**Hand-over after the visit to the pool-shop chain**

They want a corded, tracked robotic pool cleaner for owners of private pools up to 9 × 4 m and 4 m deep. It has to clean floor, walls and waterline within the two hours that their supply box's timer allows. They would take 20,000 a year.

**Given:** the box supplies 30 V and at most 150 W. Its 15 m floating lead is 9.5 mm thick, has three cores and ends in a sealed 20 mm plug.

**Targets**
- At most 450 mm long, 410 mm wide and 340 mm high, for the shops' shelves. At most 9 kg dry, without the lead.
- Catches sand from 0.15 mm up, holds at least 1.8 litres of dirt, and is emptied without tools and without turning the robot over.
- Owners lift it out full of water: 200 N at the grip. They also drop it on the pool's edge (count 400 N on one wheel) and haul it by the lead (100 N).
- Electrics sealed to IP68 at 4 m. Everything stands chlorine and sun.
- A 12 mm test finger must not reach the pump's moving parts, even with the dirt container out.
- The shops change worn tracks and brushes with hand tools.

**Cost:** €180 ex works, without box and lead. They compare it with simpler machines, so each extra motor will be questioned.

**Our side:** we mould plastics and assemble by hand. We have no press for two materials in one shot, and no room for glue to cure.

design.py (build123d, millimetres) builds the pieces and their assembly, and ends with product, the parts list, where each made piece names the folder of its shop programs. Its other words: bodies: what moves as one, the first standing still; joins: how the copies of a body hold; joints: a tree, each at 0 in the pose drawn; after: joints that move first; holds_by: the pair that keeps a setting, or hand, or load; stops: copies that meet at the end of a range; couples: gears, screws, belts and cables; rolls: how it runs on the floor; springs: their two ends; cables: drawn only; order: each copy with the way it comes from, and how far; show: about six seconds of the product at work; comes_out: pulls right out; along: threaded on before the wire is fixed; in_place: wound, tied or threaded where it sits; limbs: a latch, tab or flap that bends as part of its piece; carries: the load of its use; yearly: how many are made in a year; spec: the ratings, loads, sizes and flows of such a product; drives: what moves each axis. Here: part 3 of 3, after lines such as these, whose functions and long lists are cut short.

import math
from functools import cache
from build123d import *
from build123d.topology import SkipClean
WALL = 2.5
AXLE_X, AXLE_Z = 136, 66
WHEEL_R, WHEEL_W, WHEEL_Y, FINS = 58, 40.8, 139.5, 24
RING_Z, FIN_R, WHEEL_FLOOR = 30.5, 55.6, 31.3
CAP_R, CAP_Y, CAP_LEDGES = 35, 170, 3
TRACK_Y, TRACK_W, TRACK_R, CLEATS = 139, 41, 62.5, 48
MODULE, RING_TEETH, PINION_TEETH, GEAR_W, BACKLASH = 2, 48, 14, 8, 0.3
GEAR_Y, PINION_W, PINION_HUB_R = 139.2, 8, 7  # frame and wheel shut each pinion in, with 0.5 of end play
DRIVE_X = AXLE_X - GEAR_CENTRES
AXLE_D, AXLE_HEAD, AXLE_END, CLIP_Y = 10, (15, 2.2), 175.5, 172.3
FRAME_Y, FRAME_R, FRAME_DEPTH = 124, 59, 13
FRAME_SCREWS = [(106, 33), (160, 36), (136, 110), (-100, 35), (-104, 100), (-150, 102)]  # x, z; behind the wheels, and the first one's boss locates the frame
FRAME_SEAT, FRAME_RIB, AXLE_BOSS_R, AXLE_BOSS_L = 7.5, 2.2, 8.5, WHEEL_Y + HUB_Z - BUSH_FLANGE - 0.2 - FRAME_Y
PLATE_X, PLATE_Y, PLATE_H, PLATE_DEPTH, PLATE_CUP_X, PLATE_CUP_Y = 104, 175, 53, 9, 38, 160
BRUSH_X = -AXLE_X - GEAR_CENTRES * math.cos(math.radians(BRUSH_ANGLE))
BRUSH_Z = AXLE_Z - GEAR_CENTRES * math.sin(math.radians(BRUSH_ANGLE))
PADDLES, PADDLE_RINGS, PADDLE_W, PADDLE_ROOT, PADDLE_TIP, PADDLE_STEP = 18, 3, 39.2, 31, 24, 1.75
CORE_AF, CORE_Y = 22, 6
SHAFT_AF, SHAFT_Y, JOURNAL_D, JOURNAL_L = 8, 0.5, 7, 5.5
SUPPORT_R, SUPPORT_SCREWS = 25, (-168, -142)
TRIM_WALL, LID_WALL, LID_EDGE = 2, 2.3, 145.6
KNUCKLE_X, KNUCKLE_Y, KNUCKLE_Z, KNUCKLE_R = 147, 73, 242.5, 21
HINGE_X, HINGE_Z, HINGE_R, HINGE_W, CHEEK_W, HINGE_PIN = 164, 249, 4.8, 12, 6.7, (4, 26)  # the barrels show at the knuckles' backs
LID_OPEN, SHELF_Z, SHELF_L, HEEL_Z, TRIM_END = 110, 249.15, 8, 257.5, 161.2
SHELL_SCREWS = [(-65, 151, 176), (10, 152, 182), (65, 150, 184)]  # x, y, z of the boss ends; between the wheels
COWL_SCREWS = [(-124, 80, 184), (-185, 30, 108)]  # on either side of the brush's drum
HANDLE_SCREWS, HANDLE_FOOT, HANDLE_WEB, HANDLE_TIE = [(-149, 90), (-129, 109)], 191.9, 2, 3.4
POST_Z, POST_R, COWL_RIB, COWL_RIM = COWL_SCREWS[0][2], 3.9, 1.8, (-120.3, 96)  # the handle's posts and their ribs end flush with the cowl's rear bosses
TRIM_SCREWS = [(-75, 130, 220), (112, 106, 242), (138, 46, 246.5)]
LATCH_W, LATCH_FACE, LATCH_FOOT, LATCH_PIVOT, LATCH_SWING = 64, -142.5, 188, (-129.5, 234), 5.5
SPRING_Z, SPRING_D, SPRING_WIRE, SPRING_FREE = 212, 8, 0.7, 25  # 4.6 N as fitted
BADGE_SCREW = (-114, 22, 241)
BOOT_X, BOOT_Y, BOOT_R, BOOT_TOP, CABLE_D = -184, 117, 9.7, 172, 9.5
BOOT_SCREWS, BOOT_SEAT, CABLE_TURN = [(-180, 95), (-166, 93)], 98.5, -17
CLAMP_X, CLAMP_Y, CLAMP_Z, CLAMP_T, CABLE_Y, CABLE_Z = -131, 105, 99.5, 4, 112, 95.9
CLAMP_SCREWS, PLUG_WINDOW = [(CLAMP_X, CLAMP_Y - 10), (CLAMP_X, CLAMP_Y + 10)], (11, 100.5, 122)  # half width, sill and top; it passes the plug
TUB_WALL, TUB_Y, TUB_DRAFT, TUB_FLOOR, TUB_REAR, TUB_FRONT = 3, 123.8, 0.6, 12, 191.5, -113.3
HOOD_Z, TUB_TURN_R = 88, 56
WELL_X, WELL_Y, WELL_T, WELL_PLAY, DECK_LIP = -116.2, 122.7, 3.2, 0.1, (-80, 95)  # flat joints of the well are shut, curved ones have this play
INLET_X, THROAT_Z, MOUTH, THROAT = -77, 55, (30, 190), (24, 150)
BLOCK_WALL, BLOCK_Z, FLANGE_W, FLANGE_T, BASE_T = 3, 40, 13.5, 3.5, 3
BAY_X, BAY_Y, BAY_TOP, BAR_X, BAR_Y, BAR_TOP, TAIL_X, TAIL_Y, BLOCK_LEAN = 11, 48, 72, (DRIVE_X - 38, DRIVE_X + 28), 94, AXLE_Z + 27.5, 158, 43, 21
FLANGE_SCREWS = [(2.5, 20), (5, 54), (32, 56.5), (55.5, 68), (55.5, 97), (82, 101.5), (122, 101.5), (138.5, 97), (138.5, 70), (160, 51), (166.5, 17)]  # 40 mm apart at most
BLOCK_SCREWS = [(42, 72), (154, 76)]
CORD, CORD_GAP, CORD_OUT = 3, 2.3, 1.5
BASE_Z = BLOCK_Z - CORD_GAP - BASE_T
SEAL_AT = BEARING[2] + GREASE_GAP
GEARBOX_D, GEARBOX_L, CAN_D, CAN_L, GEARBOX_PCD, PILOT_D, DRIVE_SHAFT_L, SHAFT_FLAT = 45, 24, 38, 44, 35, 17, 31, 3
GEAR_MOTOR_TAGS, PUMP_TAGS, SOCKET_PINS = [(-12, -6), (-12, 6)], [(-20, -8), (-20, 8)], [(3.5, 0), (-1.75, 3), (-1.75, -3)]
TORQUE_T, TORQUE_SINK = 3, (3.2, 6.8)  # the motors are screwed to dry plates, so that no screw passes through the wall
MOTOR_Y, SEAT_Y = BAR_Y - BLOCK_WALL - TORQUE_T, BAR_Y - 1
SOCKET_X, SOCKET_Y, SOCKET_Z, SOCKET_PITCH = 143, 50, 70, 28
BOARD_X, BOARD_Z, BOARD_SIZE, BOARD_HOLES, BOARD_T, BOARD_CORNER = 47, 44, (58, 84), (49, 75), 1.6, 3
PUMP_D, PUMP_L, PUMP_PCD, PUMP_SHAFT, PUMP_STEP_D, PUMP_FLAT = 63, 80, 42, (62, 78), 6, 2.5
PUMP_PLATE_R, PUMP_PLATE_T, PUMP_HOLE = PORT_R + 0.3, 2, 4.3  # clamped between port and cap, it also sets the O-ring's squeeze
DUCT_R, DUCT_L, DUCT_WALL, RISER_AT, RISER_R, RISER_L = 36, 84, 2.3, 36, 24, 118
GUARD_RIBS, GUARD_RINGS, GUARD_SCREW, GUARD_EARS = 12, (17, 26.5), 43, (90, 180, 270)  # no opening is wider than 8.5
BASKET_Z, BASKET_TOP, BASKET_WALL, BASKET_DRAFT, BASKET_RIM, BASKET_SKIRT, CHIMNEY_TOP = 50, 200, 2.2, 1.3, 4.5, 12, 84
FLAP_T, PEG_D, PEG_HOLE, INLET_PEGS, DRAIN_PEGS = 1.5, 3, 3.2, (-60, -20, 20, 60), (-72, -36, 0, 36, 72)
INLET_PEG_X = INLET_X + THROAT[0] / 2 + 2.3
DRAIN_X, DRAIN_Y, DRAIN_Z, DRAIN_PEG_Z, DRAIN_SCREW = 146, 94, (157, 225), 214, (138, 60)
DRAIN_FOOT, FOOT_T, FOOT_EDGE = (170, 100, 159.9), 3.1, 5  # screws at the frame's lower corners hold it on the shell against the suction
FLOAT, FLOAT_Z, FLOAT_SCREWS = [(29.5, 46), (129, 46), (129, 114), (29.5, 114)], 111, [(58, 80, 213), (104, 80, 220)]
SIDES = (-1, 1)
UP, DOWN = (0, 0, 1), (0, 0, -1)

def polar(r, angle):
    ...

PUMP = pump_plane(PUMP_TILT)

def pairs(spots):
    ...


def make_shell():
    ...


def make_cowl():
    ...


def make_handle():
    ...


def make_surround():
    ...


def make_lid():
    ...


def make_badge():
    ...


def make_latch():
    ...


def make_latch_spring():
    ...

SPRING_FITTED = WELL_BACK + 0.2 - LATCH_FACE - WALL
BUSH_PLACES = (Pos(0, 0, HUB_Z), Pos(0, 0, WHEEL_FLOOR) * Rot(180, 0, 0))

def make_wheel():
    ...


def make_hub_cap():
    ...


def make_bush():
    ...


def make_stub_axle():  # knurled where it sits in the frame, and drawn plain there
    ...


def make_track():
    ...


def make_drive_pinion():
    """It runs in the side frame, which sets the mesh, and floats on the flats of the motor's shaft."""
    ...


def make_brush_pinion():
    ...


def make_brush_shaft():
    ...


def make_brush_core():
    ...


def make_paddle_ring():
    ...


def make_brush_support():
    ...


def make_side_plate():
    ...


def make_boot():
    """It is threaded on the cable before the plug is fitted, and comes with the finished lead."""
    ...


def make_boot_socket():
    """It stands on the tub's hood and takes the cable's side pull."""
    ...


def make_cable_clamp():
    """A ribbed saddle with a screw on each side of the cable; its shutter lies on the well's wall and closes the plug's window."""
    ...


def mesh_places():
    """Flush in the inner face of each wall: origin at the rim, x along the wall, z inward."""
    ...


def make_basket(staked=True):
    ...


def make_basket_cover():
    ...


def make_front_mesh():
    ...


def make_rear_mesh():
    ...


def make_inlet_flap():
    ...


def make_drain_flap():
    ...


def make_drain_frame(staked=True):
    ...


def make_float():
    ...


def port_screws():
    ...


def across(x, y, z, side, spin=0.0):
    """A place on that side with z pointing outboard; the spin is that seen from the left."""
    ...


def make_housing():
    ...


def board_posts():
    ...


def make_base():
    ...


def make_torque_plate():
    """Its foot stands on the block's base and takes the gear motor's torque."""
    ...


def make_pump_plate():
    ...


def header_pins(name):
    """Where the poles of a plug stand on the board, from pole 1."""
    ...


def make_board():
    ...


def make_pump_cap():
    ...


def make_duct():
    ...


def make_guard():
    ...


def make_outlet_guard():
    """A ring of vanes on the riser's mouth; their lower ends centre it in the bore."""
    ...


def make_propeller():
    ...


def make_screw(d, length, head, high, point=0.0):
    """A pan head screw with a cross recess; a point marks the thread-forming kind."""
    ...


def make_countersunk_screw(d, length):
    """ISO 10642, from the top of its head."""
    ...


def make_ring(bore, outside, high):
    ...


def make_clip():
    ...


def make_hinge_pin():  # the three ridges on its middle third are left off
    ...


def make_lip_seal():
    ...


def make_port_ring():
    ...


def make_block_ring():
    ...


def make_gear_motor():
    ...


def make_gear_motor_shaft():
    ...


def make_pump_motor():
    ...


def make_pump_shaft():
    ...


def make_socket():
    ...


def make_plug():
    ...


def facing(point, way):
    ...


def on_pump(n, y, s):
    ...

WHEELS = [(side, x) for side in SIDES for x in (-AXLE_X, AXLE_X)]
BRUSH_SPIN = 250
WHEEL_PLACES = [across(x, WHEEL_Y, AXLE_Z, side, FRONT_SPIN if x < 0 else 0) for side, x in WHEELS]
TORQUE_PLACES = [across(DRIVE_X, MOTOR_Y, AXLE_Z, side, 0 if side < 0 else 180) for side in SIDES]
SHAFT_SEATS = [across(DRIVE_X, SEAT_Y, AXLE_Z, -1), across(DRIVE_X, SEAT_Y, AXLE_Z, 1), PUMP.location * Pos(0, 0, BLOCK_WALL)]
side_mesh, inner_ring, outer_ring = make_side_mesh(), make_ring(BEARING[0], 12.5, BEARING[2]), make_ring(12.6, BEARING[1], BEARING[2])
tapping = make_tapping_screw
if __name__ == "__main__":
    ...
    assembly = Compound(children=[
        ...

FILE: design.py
        *[facing((x, side * (FRAME_Y + FRAME_SEAT + WALL), z), (0, side, 0)) * tapping(4.2, 13) for side in SIDES for x, z in FRAME_SCREWS],  # Frame screw
        *[across(0, PLATE_Y, AXLE_Z, side) * make_side_plate() for side in SIDES],  # Side plate
        *[facing((way * PLATE_CUP_X, side * (PLATE_CUP_Y - WALL), AXLE_Z), (0, -side, 0)) * tapping(4.2, 13) for side in SIDES for way in SIDES],  # Plate screw
        *[across(x, FRAME_Y, AXLE_Z, side) * make_stub_axle() for side, x in WHEELS],  # Stub axle
        *[place * make_wheel() for place in WHEEL_PLACES],  # Wheel
        *[place * end * make_bush() for place in WHEEL_PLACES for end in BUSH_PLACES],  # Bush
        *[across(x, CLIP_Y, AXLE_Z, side) * make_clip() for side, x in WHEELS],  # Wheel clip
        *[across(x, CAP_Y, AXLE_Z, side) * make_hub_cap() for side, x in WHEELS],  # Hub cap
        *[across(0, TRACK_Y, AXLE_Z, side) * make_track() for side in SIDES],  # Track
        *[across(DRIVE_X, GEAR_Y, AXLE_Z, side) * make_drive_pinion() for side in SIDES],  # Drive pinion
        *[across(BRUSH_X, GEAR_Y, BRUSH_Z, side, BRUSH_SPIN) * make_brush_pinion() for side in SIDES],  # Brush pinion
        *[across(BRUSH_X, SHAFT_Y, BRUSH_Z, side, BRUSH_SPIN) * make_brush_shaft() for side in SIDES],  # Brush shaft
        *[across(BRUSH_X, CORE_Y, BRUSH_Z, side, BRUSH_SPIN) * make_brush_core() for side in SIDES],  # Brush core
        *[across(BRUSH_X, CORE_Y + (k + 0.5) * PADDLE_W, BRUSH_Z, side, BRUSH_SPIN) * make_paddle_ring() for side in SIDES for k in range(PADDLE_RINGS)],  # Paddle ring
        across(BRUSH_X, 0, BRUSH_Z, -1) * make_brush_support(),  # Brush support-1
        *[Pos(x, 0, HOOD_Z + TUB_WALL) * tapping(3.5, 13) for x in SUPPORT_SCREWS],  # Support screw
        Pos(BOOT_X, BOOT_Y, 0) * make_boot(),  # Cable boot-1
        Pos(BOOT_X, BOOT_Y, 0) * make_boot_socket(),  # Boot socket-1
        *[Pos(*at, BOOT_SEAT + TUB_WALL) * tapping(3.5, 13) for at in BOOT_SCREWS],  # Boot screw
        Pos() * make_cable_clamp(),  # Cable clamp-1
        *[Pos(*at, CLAMP_Z + CLAMP_T) * tapping(3.5, 13) for at in CLAMP_SCREWS],  # Clamp screw
        Pos() * make_housing(),  # Block housing-1
        Pos() * make_base(),  # Block base-1
        Pos(0, 0, BLOCK_Z - CORD_GAP / 2) * make_block_ring(),  # Block O-ring-1
        *[Pos(*at, BLOCK_Z + FLANGE_T) * tapping(3.5, 13) for at in pairs(FLANGE_SCREWS)],  # Flange screw
        *[Pos(*at, BASE_Z + BASE_T) * tapping(4.2, 13) for at in pairs(BLOCK_SCREWS)],  # Block screw
        Pos(BOARD_X, 0, BOARD_Z) * make_board(),  # Controller board-1
        *[Pos(*at, BOARD_Z + BOARD_T) * tapping(2.9, 9.5) for at in board_posts()],  # Board screw
        *[across(DRIVE_X, MOTOR_Y, AXLE_Z, side) * make_gear_motor() for side in SIDES],  # Gear motor
        *[across(DRIVE_X, MOTOR_Y, AXLE_Z, side) * make_gear_motor_shaft() for side in SIDES],  # Gear motor shaft
        *[place * make_torque_plate() for place in TORQUE_PLACES],  # Torque plate
        *[place * Pos(way * GEARBOX_PCD / 2, 0, TORQUE_T - 0.04) * make_countersunk_screw(3, 10) for place in TORQUE_PLACES for way in SIDES],  # Gear motor screw
        *[seat * outer_ring for seat in SHAFT_SEATS],  # Bearing outer ring
        *[seat * inner_ring for seat in SHAFT_SEATS],  # Bearing inner ring
        *[seat * Pos(0, 0, SEAL_AT) * make_lip_seal() for seat in SHAFT_SEATS],  # Lip seal
        across(SOCKET_X, SOCKET_Y, SOCKET_Z, 1) * make_socket(),  # Power socket-1
        *[across(SOCKET_X, SOCKET_Y + 3, SOCKET_Z + way * SOCKET_PITCH / 2, 1) * tapping(2.9, 9.5) for way in SIDES],  # Socket screw
        across(SOCKET_X, SOCKET_Y + 3, SOCKET_Z, 1) * make_plug(),  # Power plug-1
        PUMP.location * make_pump_cap(),  # Pump cap-1
        PUMP.location * Pos(0, 0, -PUMP_PLATE_T / 2) * make_port_ring(),  # Port O-ring-1
        PUMP.location * Pos(0, 0, -PUMP_PLATE_T) * make_pump_motor(),  # Pump motor-1
        PUMP.location * make_pump_shaft(),  # Pump motor shaft-1
        PUMP.location * Pos(0, 0, -PUMP_PLATE_T) * make_pump_plate(),  # Pump plate-1
        *[PUMP.location * Pos(0, way * PUMP_PCD / 2, 0) * make_screw(4, 10, 8, 3.1) for way in SIDES],  # Pump screw
        PUMP.location * make_duct(),  # Duct-1
        PUMP.location * Pos(RISER_L, 0, RISER_AT) * Rot(0, 90, 0) * make_outlet_guard(),  # Outlet guard-1
        *[PUMP.location * Pos(*at, 2 * BLOCK_WALL) * tapping(4.2, 16) for at in port_screws()],  # Port screw
        PUMP.location * Pos(0, 0, sum(PUMP_SHAFT) / 2 + 0.15) * make_propeller(),  # Propeller-1
        PUMP.location * Pos(0, 0, PUMP_SHAFT[1] + 0.3) * make_ring(3.2, 9, 0.8),  # Propeller washer-1
        PUMP.location * Pos(0, 0, PUMP_SHAFT[1] + 1.1) * make_screw(3, 8, 5.6, 2.4),  # Propeller screw-1
        PUMP.location * Pos(0, 0, DUCT_L) * make_guard(),  # Intake guard-1
        *[PUMP.location * Pos(*polar(GUARD_SCREW, turn), DUCT_L + WALL) * tapping(3.5, 9.5) for turn in GUARD_EARS],  # Guard screw
        Pos() * make_shell(),  # Shell-1
        *[facing((x, y, z - WALL), DOWN) * tapping(4.2, 13) for x, y, z in pairs(SHELL_SCREWS)],  # Shell screw
        Pos() * make_drain_frame(),  # Drain frame-1
        Plane(origin=(DRAIN_X + LID_WALL, 0, DRAIN_PEG_Z), x_dir=UP, z_dir=(1, 0, 0)).location * make_drain_flap(),  # Drain flap-1
        *[facing(at, DOWN) * tapping(3.5, 13) for at in pairs([(*DRAIN_SCREW, DRAIN_Z[1] - 2.55), (*DRAIN_FOOT[:2], DRAIN_Z[0] + 0.25)])],  # Drain screw
        *[Pos(0, side * FLOAT_SCREWS[0][1], 0) * make_float() for side in SIDES],  # Float
        *[facing(at, DOWN) * make_ring(3.7, 11, 0.8) for at in pairs(FLOAT_SCREWS)],  # Float washer
        *[facing((x, y, z - 0.8), DOWN) * tapping(3.5, 9.5) for x, y, z in pairs(FLOAT_SCREWS)],  # Float screw
        Pos() * make_cowl(),  # Cowl-1
        *[facing((x, y, z - WALL), DOWN) * tapping(4.2, 13) for x, y, z in pairs(COWL_SCREWS)],  # Cowl screw
        Pos() * make_handle(),  # Handle-1
        *[facing((*at, POST_Z), DOWN) * tapping(3.5, 25) for at in pairs(HANDLE_SCREWS)],  # Handle screw
        Pos() * make_lid(),  # Lid-1
        *[across(HINGE_X, KNUCKLE_Y - HINGE_PIN[1] / 2, HINGE_Z, side) * make_hinge_pin() for side in SIDES],  # Hinge pin
        Pos() * make_surround(),  # Lid surround-1

        *[facing((x, y, z - LID_WALL), DOWN) * tapping(2.9, 9.5) for x, y, z in pairs(TRIM_SCREWS)],  # Surround screw
        Pos() * make_badge(),  # Badge-1
        *[facing((x, y, z - LID_WALL), DOWN) * tapping(2.9, 9.5) for x, y, z in pairs([BADGE_SCREW])],  # Badge screw
        Pos() * make_latch(),  # Latch-1
        facing((LATCH_FACE + WALL, 0, SPRING_Z), (1, 0, 0)) * make_latch_spring(),  # Latch spring-1
        Pos() * make_basket(),  # Basket-1
        mesh_places()[0] * make_front_mesh(),  # Front mesh-1
        *[place * side_mesh for place in mesh_places()[1:3]],  # Side mesh
        mesh_places()[3] * make_rear_mesh(),  # Rear mesh-1
        Pos(INLET_PEG_X, 0, CHIMNEY_TOP) * make_inlet_flap(),  # Inlet flap-1
        Pos() * make_basket_cover(),  # Basket cover-1
    ])


# ---------------------------------------------------------------- Product

def copies(name, *numbers):
    return [f"{name}-{k}" for k in numbers]


def upto(name, count):
    return copies(name, *range(1, count + 1))


def made(name, material, finish, **more):
    return {name: {"folder": name.lower().replace(" ", "_"), "material": material, "finish": finish, **more}}


def stainless(standard, *names):
    return {name: {"bought": standard, "material": "stainless steel 316", "finish": "stainless steel"} for name in names}


def tapped(d, pitch, depth, *spots):
    return [{"male": False, "d": d, "pitch": pitch, "from": [x, y, z], "to": [x, y, z - depth]} for x, y, z in spots]


def put(names, way=None, travel=None):
    step = {"put": [names] if isinstance(names, str) else names}
    return {**step, "from": list(way), "travel": travel} if way else step


def group(name, *steps):
    return {"group": name, "steps": list(steps)}


def spinner(name, x, y, z):
    return {"name": name, "type": "hinge", "on": "frame", "moves": name, "at": [x, y, z], "axis": [0, -1, 0]}


def lead(d, finish, *points):
    """A cable on the frame through points, each with its heading."""
    return {"d": d, "finish": finish, "through": [["frame", list(at), list(way)] for at, way in points]}


GREY, BLUE, DARK, BLACK = "#b7bcc0 plastic", "#16408e plastic", "#3d4045 plastic", "#26282b plastic"
GEAR_MOTOR, PUMP_MOTOR = "brushed DC gear motor 45 mm, 30 V 12 W, 110 rpm, 0.9 N m, 8 mm hard-chromed stainless shaft with two flats", "brushed DC motor 63 mm, 30 V 75 W, 2800 rpm, 0.25 N m, with 110 C thermal cut-out, 8 mm hard-chromed stainless shaft with two flats"
HANDS, MESHES = {-1: "left", 1: "right"}, ["Front mesh-1", *upto("Side mesh", 2), "Rear mesh-1"]
AXIS, CORES = list(PUMP.z_dir), ("red plastic", "black plastic", "yellow plastic")
FORWARD, BACK = (-1, 0, 0), (1, 0, 0)


def bearing_steps(k, way, travel):
    """Over the fitted shaft: the bearing by both its rings against its shoulder, and the seal last."""
    return [put([f"Bearing outer ring-{k}", f"Bearing inner ring-{k}"], way, travel), put(f"Lip seal-{k}", way, travel)]


def motor_steps(k, side):
    out, name = (0, side, 0), f"{HANDS[side]} motor"
    return [
        group(name, put([f"Gear motor-{k}", f"Gear motor shaft-{k}"]), put(f"Torque plate-{k}", out, 35), put(copies("Gear motor screw", 2 * k - 1, 2 * k), out, 15)),
        {"put": [f"@{name}"], "path": [[0, -side * (DRIVE_SHAFT_L - TORQUE_T + 1), 0], [0, 0, -60]]},
        *bearing_steps(k, out, 30),
    ]


def frame_steps(k, side):
    inward = (0, -side, 0)
    return [
        group(f"{HANDS[side]} side", put(f"{HANDS[side].title()} frame-1"), put(copies("Stub axle", 2 * k - 1, 2 * k), inward, 60), put(f"Side plate-{k}", (0, side, 0), 20), put(copies("Plate screw", 2 * k - 1, 2 * k), inward, 55)),
        put(f"@{HANDS[side]} side", (0, side, 0), 30),
        put(copies("Frame screw", *range((k - 1) * len(FRAME_SCREWS) + 1, k * len(FRAME_SCREWS) + 1)), (0, side, 0), 20),
    ]


def running_steps(k, side):
    out, hand = (0, side, 0), HANDS[side]
    steps = [
        group(f"{hand} roller", put(f"Brush core-{k}"), *[put(f"Paddle ring-{PADDLE_RINGS * (k - 1) + i + 1}", out, 125) for i in range(PADDLE_RINGS)]),
        put(f"@{hand} roller", DOWN, 90),
        group(f"{hand} brush drive", put(f"Brush shaft-{k}"), put(f"Brush pinion-{k}", out, 30)),
        put(f"@{hand} brush drive", out, 180),
        put(f"Drive pinion-{k}", out, 75),
    ]
    for w in (2 * k - 1, 2 * k):
        steps += [
            group(f"wheel {w}", put(f"Wheel-{w}"), put(f"Bush-{2 * w - 1}", (0, -side, 0), 15), put(f"Bush-{2 * w}", out, 20)),
            put(f"@wheel {w}", out, 45),
            {"put": [f"Wheel clip-{w}"], "path": [[-14, 0, 0], [0, side * 15, 0]]},
            put(f"Hub cap-{w}", out, 15),
        ]
    return steps


def into_plug(name, pole, z):
    """Back along the bay's roof and down into the header."""
    x, y = header_pins(name)[pole]
    return [((BOARD_X + x - 14, y, z), BACK), ((BOARD_X + x - 7, y, z), BACK), ((BOARD_X + x, y, z - 7), DOWN), ((BOARD_X + x, y, BOARD_Z + 8), DOWN)]


def bay_loop(lane, way, z):
    """Forward along a lane over the board, and round at its front."""
    return [((BOARD_X + 10, lane, z), FORWARD), ((BOARD_X - 9, lane, z), FORWARD), ((BOARD_X - 18, lane + 9 * way, z), (0, way, 0)), ((BOARD_X - 9, lane + 18 * way, z), BACK)]


def track_leads(side):
    inward, tail = (0, -side, 0), MOTOR_Y - GEARBOX_L - CAN_L - 3
    for pole, (x, rise) in enumerate(GEAR_MOTOR_TAGS):
        z, loop_z = AXLE_Z + rise, 63.5 + 2.5 * pole
        yield lead(1.5, CORES[pole], ((DRIVE_X + x, side * tail, z), inward), ((DRIVE_X + x - 6, side * (tail - 6), z), FORWARD), *bay_loop(side * 18, side, loop_z), *into_plug(HANDS[side], pole, loop_z)[1:])


def pump_leads():
    for pole, (n, y) in enumerate(PUMP_TAGS):
        lane, loop_z = -4.5 + 2.5 * pole, 63.5 + 2.5 * pole
        yield lead(2, CORES[1 - pole], (on_pump(n, y, -PUMP_L - PUMP_PLATE_T - 3), -PUMP.z_dir), ((147, (y + lane) / 2, 83), DOWN), ((138, lane, 76), FORWARD), ((88, lane, 78), FORWARD),
                   ((BOARD_X + 13, lane, loop_z), FORWARD), *bay_loop(4, -1, loop_z)[1:], *into_plug("pump", pole, loop_z)[1:])


def supply_leads():
    for pole, (x, drop) in enumerate(SOCKET_PINS):
        lane, z = 2.5 + 2.5 * pole, 52 + 3 * pole
        plug_x, plug_y = header_pins("supply")[pole]
        yield lead(2, CORES[pole], ((SOCKET_X + x, SOCKET_Y - 14, SOCKET_Z - drop), (0, -1, 0)), ((SOCKET_X + 3, -22, z), (0, -1, 0)), ((SOCKET_X - 5, -30, z), FORWARD), ((SOCKET_X - 13, -22, z), (0, 1, 0)),
                   ((120, lane, z + 3), FORWARD), ((80, lane, 72), FORWARD), ((BOARD_X + plug_x, plug_y, BOARD_Z + 17), DOWN), ((BOARD_X + plug_x, plug_y, BOARD_Z + 8), DOWN))


product = {
    "name": "Tracked robotic pool cleaner",
    "yearly": 20000,
    "pieces": {
        **made("Tub", "PP-GF30", DARK), **made("Scraper", "rubber EPDM", "grey rubber"),
        **made("Left frame", "PP-GF30", DARK), **made("Right frame", "PP-GF30", DARK), **made("Side plate", "ASA", "#4a4e53 plastic"),
        **made("Stub axle", "stainless steel 316", "stainless steel"), **made("Wheel", "acetal (POM)", "#34373b plastic"), **made("Bush", "acetal (POM)", "white plastic"),
        **made("Hub cap", "PP", "#5a5f64 plastic"), **made("Track", "TPU", "black rubber"),
        **made("Drive pinion", "acetal (POM)", "white plastic"), **made("Brush pinion", "acetal (POM)", "white plastic"),
        **made("Brush shaft", "stainless steel 316", "stainless steel"), **made("Brush core", "PVC", GREY), **made("Brush support", "acetal (POM)", BLACK),
        **made("Paddle ring", "TPE", "#9a9ea3 plastic"),
        **made("Cable boot", "TPE", "black rubber"), **made("Boot socket", "PP-GF30", BLACK), **made("Cable clamp", "PP-GF30", BLACK), **made("Inlet seal", "TPE", "black rubber"),
        **made("Torque plate", "aluminium 5052-H32", "aluminium"), **made("Pump plate", "aluminium 5052-H32", "aluminium"),
        **made("Block housing", "PP-GF30", BLACK), **made("Block base", "PP-GF30", BLACK), **made("Pump cap", "PP-GF30", BLACK), **made("Controller board", "FR4", "#1f6b3a plastic"),
        **made("Duct", "PP-GF30", BLACK), **made("Propeller", "PP-GF30", BLACK), **made("Intake guard", "PP-GF30", BLACK), **made("Outlet guard", "PP-GF30", BLACK),
        **made("Shell", "ASA", GREY), **made("Cowl", "ASA", GREY), **made("Handle", "ASA", BLUE), **made("Float", "foam", "white foam"),
        **made("Drain frame", "ASA", GREY, set=True), **made("Drain flap", "rubber EPDM", "grey rubber"),
        **made("Lid", "ASA", GREY), **made("Lid surround", "ASA", BLUE), **made("Badge", "ASA", BLUE), **made("Latch", "acetal (POM)", DARK), **made("Latch spring", "stainless steel 304", "stainless steel"),
        **made("Basket", "PP", DARK, set=True), **made("Basket cover", "PP", DARK), **made("Inlet flap", "rubber EPDM", "black rubber"),
        **made("Front mesh", "fabric", "white fabric"), **made("Side mesh", "fabric", "white fabric"), **made("Rear mesh", "fabric", "white fabric"),
        **stainless("TAPPING 4.2x13", "Frame screw", "Plate screw", "Block screw", "Shell screw", "Cowl screw"), **stainless("TAPPING 4.2x16", "Port screw"),
        **stainless("TAPPING 3.5x13", "Support screw", "Flange screw", "Drain screw", "Clamp screw", "Boot screw"), **stainless("TAPPING 3.5x25", "Handle screw"),
        **stainless("TAPPING 3.5x9.5", "Guard screw", "Float screw"),
        **stainless("TAPPING 2.9x9.5", "Socket screw", "Surround screw", "Badge screw", "Board screw"),
        **stainless("ISO10642 M3x10", "Gear motor screw"), **stainless("ISO7045 M4x10", "Pump screw"), **stainless("ISO7045 M3x8", "Propeller screw"),  # all three come with a thread-locking patch
        **stainless("large washer ISO7093 M3, 9 x 0.8, A4", "Propeller washer"), **stainless("large washer ISO7093 M3.5, 11 x 0.8, A4", "Float washer"),
        **stainless("DIN6799 8", "Wheel clip"), **stainless("centre-grooved pin ISO 8742, 4 x 26, A4", "Hinge pin"),
        "Bearing outer ring": {"bought": "BEARING 608"},
        "Bearing inner ring": {"bought": "BEARING 608"},
        "Lip seal": {"bought": "rotary shaft seal 8 x 24 x 7, type DC, nbr, two lips with 316 springs and grease between, for water at 1 bar and 3000 rpm", "material": "rubber", "finish": "black rubber", "grams": 5.1},
        "Port O-ring": {"bought": "ORING 69x2.5", "material": "rubber NBR"},
        "Block O-ring": {"bought": "O-ring 202 x 3, NBR 70", "material": "rubber NBR", "finish": "black rubber", "grams": 6},
        "Gear motor": {"bought": GEAR_MOTOR, "material": "steel", "finish": "zinc steel", "grams": 430, "threads": tapped(3, 0.5, 8, *[(way * GEARBOX_PCD / 2, 0, 0) for way in SIDES])},
        "Gear motor shaft": {"bought": GEAR_MOTOR, "material": "stainless steel 316", "finish": "stainless steel", "grams": 17},
        "Pump motor": {"bought": PUMP_MOTOR, "material": "steel", "finish": "black paint", "grams": 1100, "threads": tapped(4, 0.7, 9, *[(0, way * PUMP_PCD / 2, 0) for way in SIDES])},
        "Pump motor shaft": {"bought": PUMP_MOTOR, "material": "stainless steel 316", "finish": "stainless steel", "grams": 52, "threads": tapped(3, 0.5, 10, (0, 0, PUMP_SHAFT[1]))},
        "Power socket": {"bought": "keyed flange socket, 3 poles, 60 V 8 A, IP68, with face seal", "material": "PA6", "finish": BLACK, "grams": 10, "threads": [{"male": True, "d": 16, "pitch": 1, "from": [0, 0, 3], "to": [0, 0, 12]}]},
        "Power plug": {"bought": "keyed cable plug with gland, 3 poles, 60 V 8 A, IP68", "material": "PA6", "finish": BLACK, "grams": 14, "threads": tapped(16, 1, 9, (0, 0, 9))},
    },
    "bodies": {
        "frame": ["Tub-1"],
        **{f"{HANDS[side]} drive": [f"Gear motor shaft-{k}", f"Bearing inner ring-{k}", f"Drive pinion-{k}"] for k, side in enumerate(SIDES, 1)},
        **{f"{HANDS[side]} {'front' if x < 0 else 'rear'} wheel": [f"Wheel-{k}", f"Hub cap-{k}", *copies("Bush", 2 * k - 1, 2 * k)] for k, (side, x) in enumerate(WHEELS, 1)},
        **{f"{HANDS[side]} brush": [f"Brush shaft-{k}", f"Brush pinion-{k}", f"Brush core-{k}", *copies("Paddle ring", *range(PADDLE_RINGS * (k - 1) + 1, PADDLE_RINGS * k + 1))] for k, side in enumerate(SIDES, 1)},
        "pump": ["Pump motor shaft-1", "Bearing inner ring-3", "Propeller-1", "Propeller washer-1", "Propeller screw-1"],
        "lid": ["Lid-1", "Lid surround-1", "Badge-1", "Latch spring-1", *upto("Surround screw", 2 * len(TRIM_SCREWS)), *upto("Badge screw", 2)],
        "latch": ["Latch-1"],
        "basket": ["Basket-1", "Basket cover-1", *MESHES, "Inlet flap-1"],
    },
    "joins": [
        ["Scraper-1", "Tub-1", "snap"], ["Drain frame-1", "Drain flap-1", "stake"], ["Basket-1", "Inlet flap-1", "stake"], ["Basket cover-1", "Basket-1", "snap"],
        *[["Basket-1", panel, "overmould"] for panel in MESHES],
        ["Inlet seal-1", "Tub-1", "press"], ["Cable boot-1", "Boot socket-1", "press"], ["Outlet guard-1", "Duct-1", "weld"],
        *[[pin, "Shell-1", "press"] for pin in upto("Hinge pin", 2)],
        *[[f"Stub axle-{k}", f"{HANDS[side].title()} frame-1", "press"] for k, (side, _) in enumerate(WHEELS, 1)],
        *[[f"Hub cap-{k}", f"Wheel-{k}", "snap"] for k in range(1, 5)],
        *[[f"Wheel clip-{k}", f"Stub axle-{k}", "snap"] for k in range(1, 5)],
        # The next two fits only take up play: hexagons carry the torque, and their neighbours trap the pieces endwise
        *[[f"Brush pinion-{k}", f"Brush shaft-{k}", "press"] for k in (1, 2)],
        *[[ring, f"Brush core-{k // PADDLE_RINGS + 1}", "press"] for k, ring in enumerate(upto("Paddle ring", 2 * PADDLE_RINGS))],
        *[[f"{ring}-{k}", seat, "press"] for k, seat in enumerate(("Block housing-1", "Block housing-1", "Pump cap-1"), 1) for ring in ("Bearing outer ring", "Lip seal")],
        *[[f"Bearing inner ring-{k}", shaft, "press"] for k, shaft in enumerate((*upto("Gear motor shaft", 2), "Pump motor shaft-1"), 1)],
    ],
    "joints": [
        *[spinner(f"{HANDS[side]} drive", DRIVE_X, side * BAR_Y, AXLE_Z) for side in SIDES],
        *[spinner(f"{HANDS[side]} {'front' if x < 0 else 'rear'} wheel", x, side * (WHEEL_Y + WHEEL_FLOOR / 2), AXLE_Z) for side, x in WHEELS],
        *[spinner(f"{HANDS[side]} brush", BRUSH_X, side * FRAME_Y, BRUSH_Z) for side in SIDES],
        {"name": "pump", "type": "hinge", "on": "frame", "moves": "pump", "at": on_pump(0, 0, 0), "axis": AXIS},
        {"name": "lid", "type": "hinge", "on": "frame", "moves": "lid", "at": [HINGE_X, 0, HINGE_Z], "axis": [0, 1, 0], "range": [0, LID_OPEN], "after": {"latch": LATCH_SWING}, "holds_by": ["Latch-1", "Cowl-1"]},
        {"name": "latch", "type": "hinge", "on": "lid", "moves": "latch", "at": [LATCH_PIVOT[0], 0, LATCH_PIVOT[1]], "axis": [0, -1, 0], "range": [0, LATCH_SWING]},  # in the open lid it springs 2 degrees past 0, against the badge
        {"name": "basket", "type": "slide", "on": "frame", "moves": "basket", "at": [INLET_X, 0, BASKET_Z], "axis": list(UP), "range": [0, 240], "after": {"latch": LATCH_SWING, "lid": LID_OPEN}, "comes_out": True, "holds_by": "hand"},  # in use the shut lid and the suction keep it seated
    ],
    "stops": [
        {"joint": "lid", "at": 0, "between": ["Lid-1", "Shell-1"]}, {"joint": "lid", "at": LID_OPEN, "between": ["Lid-1", "Shell-1"]},
        {"joint": "latch", "at": LATCH_SWING, "between": ["Latch-1", "Lid-1"]}, {"joint": "basket", "at": 0, "between": ["Basket cover-1", "Shell-1"]},
    ],
    "couples": [
        couple for k, hand in enumerate(HANDS.values(), 1) for couple in (
            {"follows": f"{hand} drive", "drive": f"{hand} rear wheel", "ratio": RING_TEETH / PINION_TEETH, "between": [f"Drive pinion-{k}", f"Wheel-{2 * k}"]},
            {"follows": f"{hand} front wheel", "drive": f"{hand} rear wheel", "between": copies("Wheel", 2 * k - 1, 2 * k), "belt": f"Track-{k}"},
            {"follows": f"{hand} brush", "drive": f"{hand} front wheel", "ratio": RING_TEETH / PINION_TEETH, "between": [f"Brush pinion-{k}", f"Wheel-{2 * k - 1}"]},
        )
    ],
    "drives": [
        *[{"joint": f"{hand} rear wheel", "by": [f"Gear motor-{k}", f"Gear motor shaft-{k}"], "rated": 2.8, "peak": 5.7, "speed": 190} for k, hand in enumerate(HANDS.values(), 1)],
        {"joint": "pump", "by": ["Pump motor-1", "Pump motor shaft-1"], "rated": 0.25, "peak": 0.33, "speed": 16800},
    ],
    "rolls": {"along": list(FORWARD), "wheels": [[f"{hand} rear wheel", f"Wheel-{2 * k}"] for k, hand in enumerate(HANDS.values(), 1)]},  # it is the tracks that roll, and it steers by their difference
    "limbs": [  # the water bends each flap in a curve
        {"name": "inlet flap", "of": "Inlet flap-1", "box": [[-40, -90, -1], [-5, 90, 3]], "at": [INLET_PEG_X - 5, 0, CHIMNEY_TOP + FLAP_T], "axis": [0, 1, 0], "range": [0, 70]},
        {"name": "drain flap", "of": "Drain flap-1", "box": [[-60, -95, -1], [-6, 95, 3]], "at": [DRAIN_X + LID_WALL + FLAP_T, 0, DRAIN_PEG_Z - 6], "axis": [0, -1, 0], "range": [0, 22]},
    ],
    "carries": [{"on": ["Handle-1"], "newtons": 200, "way": list(UP)}],  # lifted out full of water
    "springs": [{"copy": "Latch spring-1", "from": ["lid", [LATCH_FACE + WALL + SPRING_FITTED, 0, SPRING_Z]], "to": ["latch", [LATCH_FACE + WALL, 0, SPRING_Z]]}],
    # 30 V, 5 A at most, from the supply box at the poolside, whose button and timer cut it: 15 m floating cable of three cores (plus, minus, data), boot, clamp, plug, socket, J1, 6.3 A fuse.
    # The box's limit guards against overload, the fuse against a failed box, and the pump motor's own cut-out against a jam with the MOSFET stuck on.
    # The motors start one after the other, so their peaks do not add up.
    # 3.3 V, 20 mA, from the board's regulator: microcontroller, gyroscope and accelerometer, leak pads; all on the board.
    # Pump motor, 3.2 A (4.2 A peak): 60 V MOSFET with shunt and freewheel diode, J2, two leads of 1 mm2.
    # Track motors, 0.55 A each (1 A peak): a DRV8870 bridge for each, limited to that by its shunt, J3 and J4, two leads of 0.35 mm2 each.
    "cables": [  # each lead has a loop, so that it is plugged in with the base 80 mm off; of the floating cable only the end is drawn, and the leads are drawn without their JST plugs
        lead(CABLE_D, "#85888a rubber", ((-232, 105, 370), (0.3, 0.05, -1)), ((-196, 113, 243), (0.25, 0.06, -1)), ((BOOT_X, BOOT_Y, BOOT_TOP + 5), DOWN), ((BOOT_X, BOOT_Y, 126), DOWN),
             ((-155.5, CLAMP_Y + 3, CABLE_Z), (*polar(1, CABLE_TURN), 0)), ((CLAMP_X - 7, CLAMP_Y, CABLE_Z), BACK), ((WELL_X + 3, CLAMP_Y, CABLE_Z), BACK), ((-70, CABLE_Y, CABLE_Z), BACK), ((40, CABLE_Y, CABLE_Z), BACK), ((106, CABLE_Y, 104), BACK), ((136, CABLE_Y - 5, 86), (0.45, -0.5, -0.75)), ((SOCKET_X, SOCKET_Y + 26, SOCKET_Z), (0, -1, 0))),
        *supply_leads(), *pump_leads(), *track_leads(-1), *track_leads(1),
    ],
    "order": [
        put("Tub-1"), put("Scraper-1", DOWN, 20), put("Inlet seal-1", UP, 160),
        *[step for k, side in enumerate(SIDES, 1) for step in frame_steps(k, side)],
        put("Brush support-1", DOWN, 90), put(upto("Support screw", 2), UP, 70),
        put("Boot socket-1", UP, 90), put(upto("Boot screw", 2), UP, 90), put("Cable boot-1", UP, 30), put("Cable clamp-1", UP, 120), put(upto("Clamp screw", 2), UP, 120),
        group(
            "motor block", put("Block housing-1"),
            *[step for k, side in enumerate(SIDES, 1) for step in motor_steps(k, side)],
            put("Power socket-1", (0, 1, 0), 60), put(upto("Socket screw", 2), (0, 1, 0), 60),
            group(
                "pump unit", put(["Pump motor-1", "Pump motor shaft-1"]), put("Pump plate-1", AXIS, 85), put(upto("Pump screw", 2), AXIS, 15),
                put("Pump cap-1", AXIS, 85), *bearing_steps(3, AXIS, 80), put("Port O-ring-1", -PUMP.z_dir, 95),
            ),
            put("@pump unit", AXIS, 100),
            group("block floor", put("Block base-1"), put("Controller board-1", UP, 15), put(upto("Board screw", 4), UP, 15), put("Block O-ring-1", UP, 20)),
            put("@block floor", DOWN, 80), put(upto("Flange screw", len(pairs(FLANGE_SCREWS))), UP, 20),
            group("duct", put("Duct-1"), put("Outlet guard-1", PUMP.x_dir, 15)), put("@duct", AXIS, 85), put(upto("Port screw", 4), AXIS, 20),
            put("Propeller-1", AXIS, 30), put("Propeller washer-1", AXIS, 15), put("Propeller screw-1", AXIS, 20), put("Intake guard-1", AXIS, 15), put(upto("Guard screw", len(GUARD_EARS)), AXIS, 15),
        ),
        put("@motor block", UP, 220), put(upto("Block screw", 4), UP, 200), put("Power plug-1", (0, 1, 0), 14),
        group("basket", put(MESHES), put("Basket-1", DOWN, 160), put("Inlet flap-1", UP, 125), put("Basket cover-1", UP, 35)),
        group(
            "hood", put("Shell-1"), group("drain", put("Drain frame-1"), put("Drain flap-1", BACK, 45)), put("@drain", DOWN, 130), put(upto("Drain screw", 4), DOWN, 130),
            put(upto("Float", 2), DOWN, 140), put(upto("Float washer", 4), DOWN, 130), put(upto("Float screw", 4), DOWN, 130),
            put("@basket", UP, 200),
            group(
                "lid", put("Lid-1"), group("sprung latch", put("Latch-1"), put("Latch spring-1", BACK, 20)), {"put": ["@sprung latch"], "path": [[0, 0, 13], [-22, 0, 0], [0, 0, 80]]},
                put("Badge-1", UP, 20), put(upto("Badge screw", 2), DOWN, 50), put("Lid surround-1", UP, 90), put(upto("Surround screw", 2 * len(TRIM_SCREWS)), DOWN, 30),
            ),
            put("@lid", UP, 80), *[put(f"Hinge pin-{k}", (0, side, 0), 40) for k, side in enumerate(SIDES, 1)],
            group("cowl", put("Cowl-1"), put("Handle-1", UP, 20), put(upto("Handle screw", 4), DOWN, 130)),
            {"put": ["@cowl"], "path": [[-3.4, 0, 0], [0, 0, -32], [-110, 0, 0]]},
        ),
        put("@hood", UP, 210), put(upto("Cowl screw", 4), DOWN, 190),
        *[step for k, side in enumerate(SIDES, 1) for step in running_steps(k, side)],
        put(upto("Shell screw", 6), DOWN, 190),
        {"put": upto("Track", 2), "in_place": "wound"},  # each endless track is stretched over its wheels by hand
    ],
    "show": [
        {"move": {"pump": 720, "inlet flap": 55}, "seconds": 0.4},
        {"move": {"roll": 400, "pump": 4320}, "seconds": 2, "steady": True},
        {"move": {"roll": 200, "pump": 6120}, "seconds": 1, "steady": True},
        {"move": {"latch": LATCH_SWING, "inlet flap": 0, "drain flap": 20}, "seconds": 0.3}, {"move": {"lid": LID_OPEN, "drain flap": 0}, "seconds": 0.9}, {"move": {"basket": 200}, "seconds": 0.8},
        {"move": {"basket": 0}, "seconds": 0.6}, {"move": {"lid": 0}, "seconds": 0.6}, {"move": {"latch": 0}, "seconds": 0.2},
    ],
    "spec": {"size": [410, None, None], "grams": 8000, "volts": 30, "watts": 150, "ip": 68,  # the motor block is sealed to 4 m, and the rest floods
             "flows": [{"of": "water", "bar": 0.05, "in": [INLET_X, 0, TUB_FLOOR + 4], "out": on_pump(RISER_L - 5, 0, RISER_AT), "open": {"inlet flap": 70}, "bore": 20}]},
}
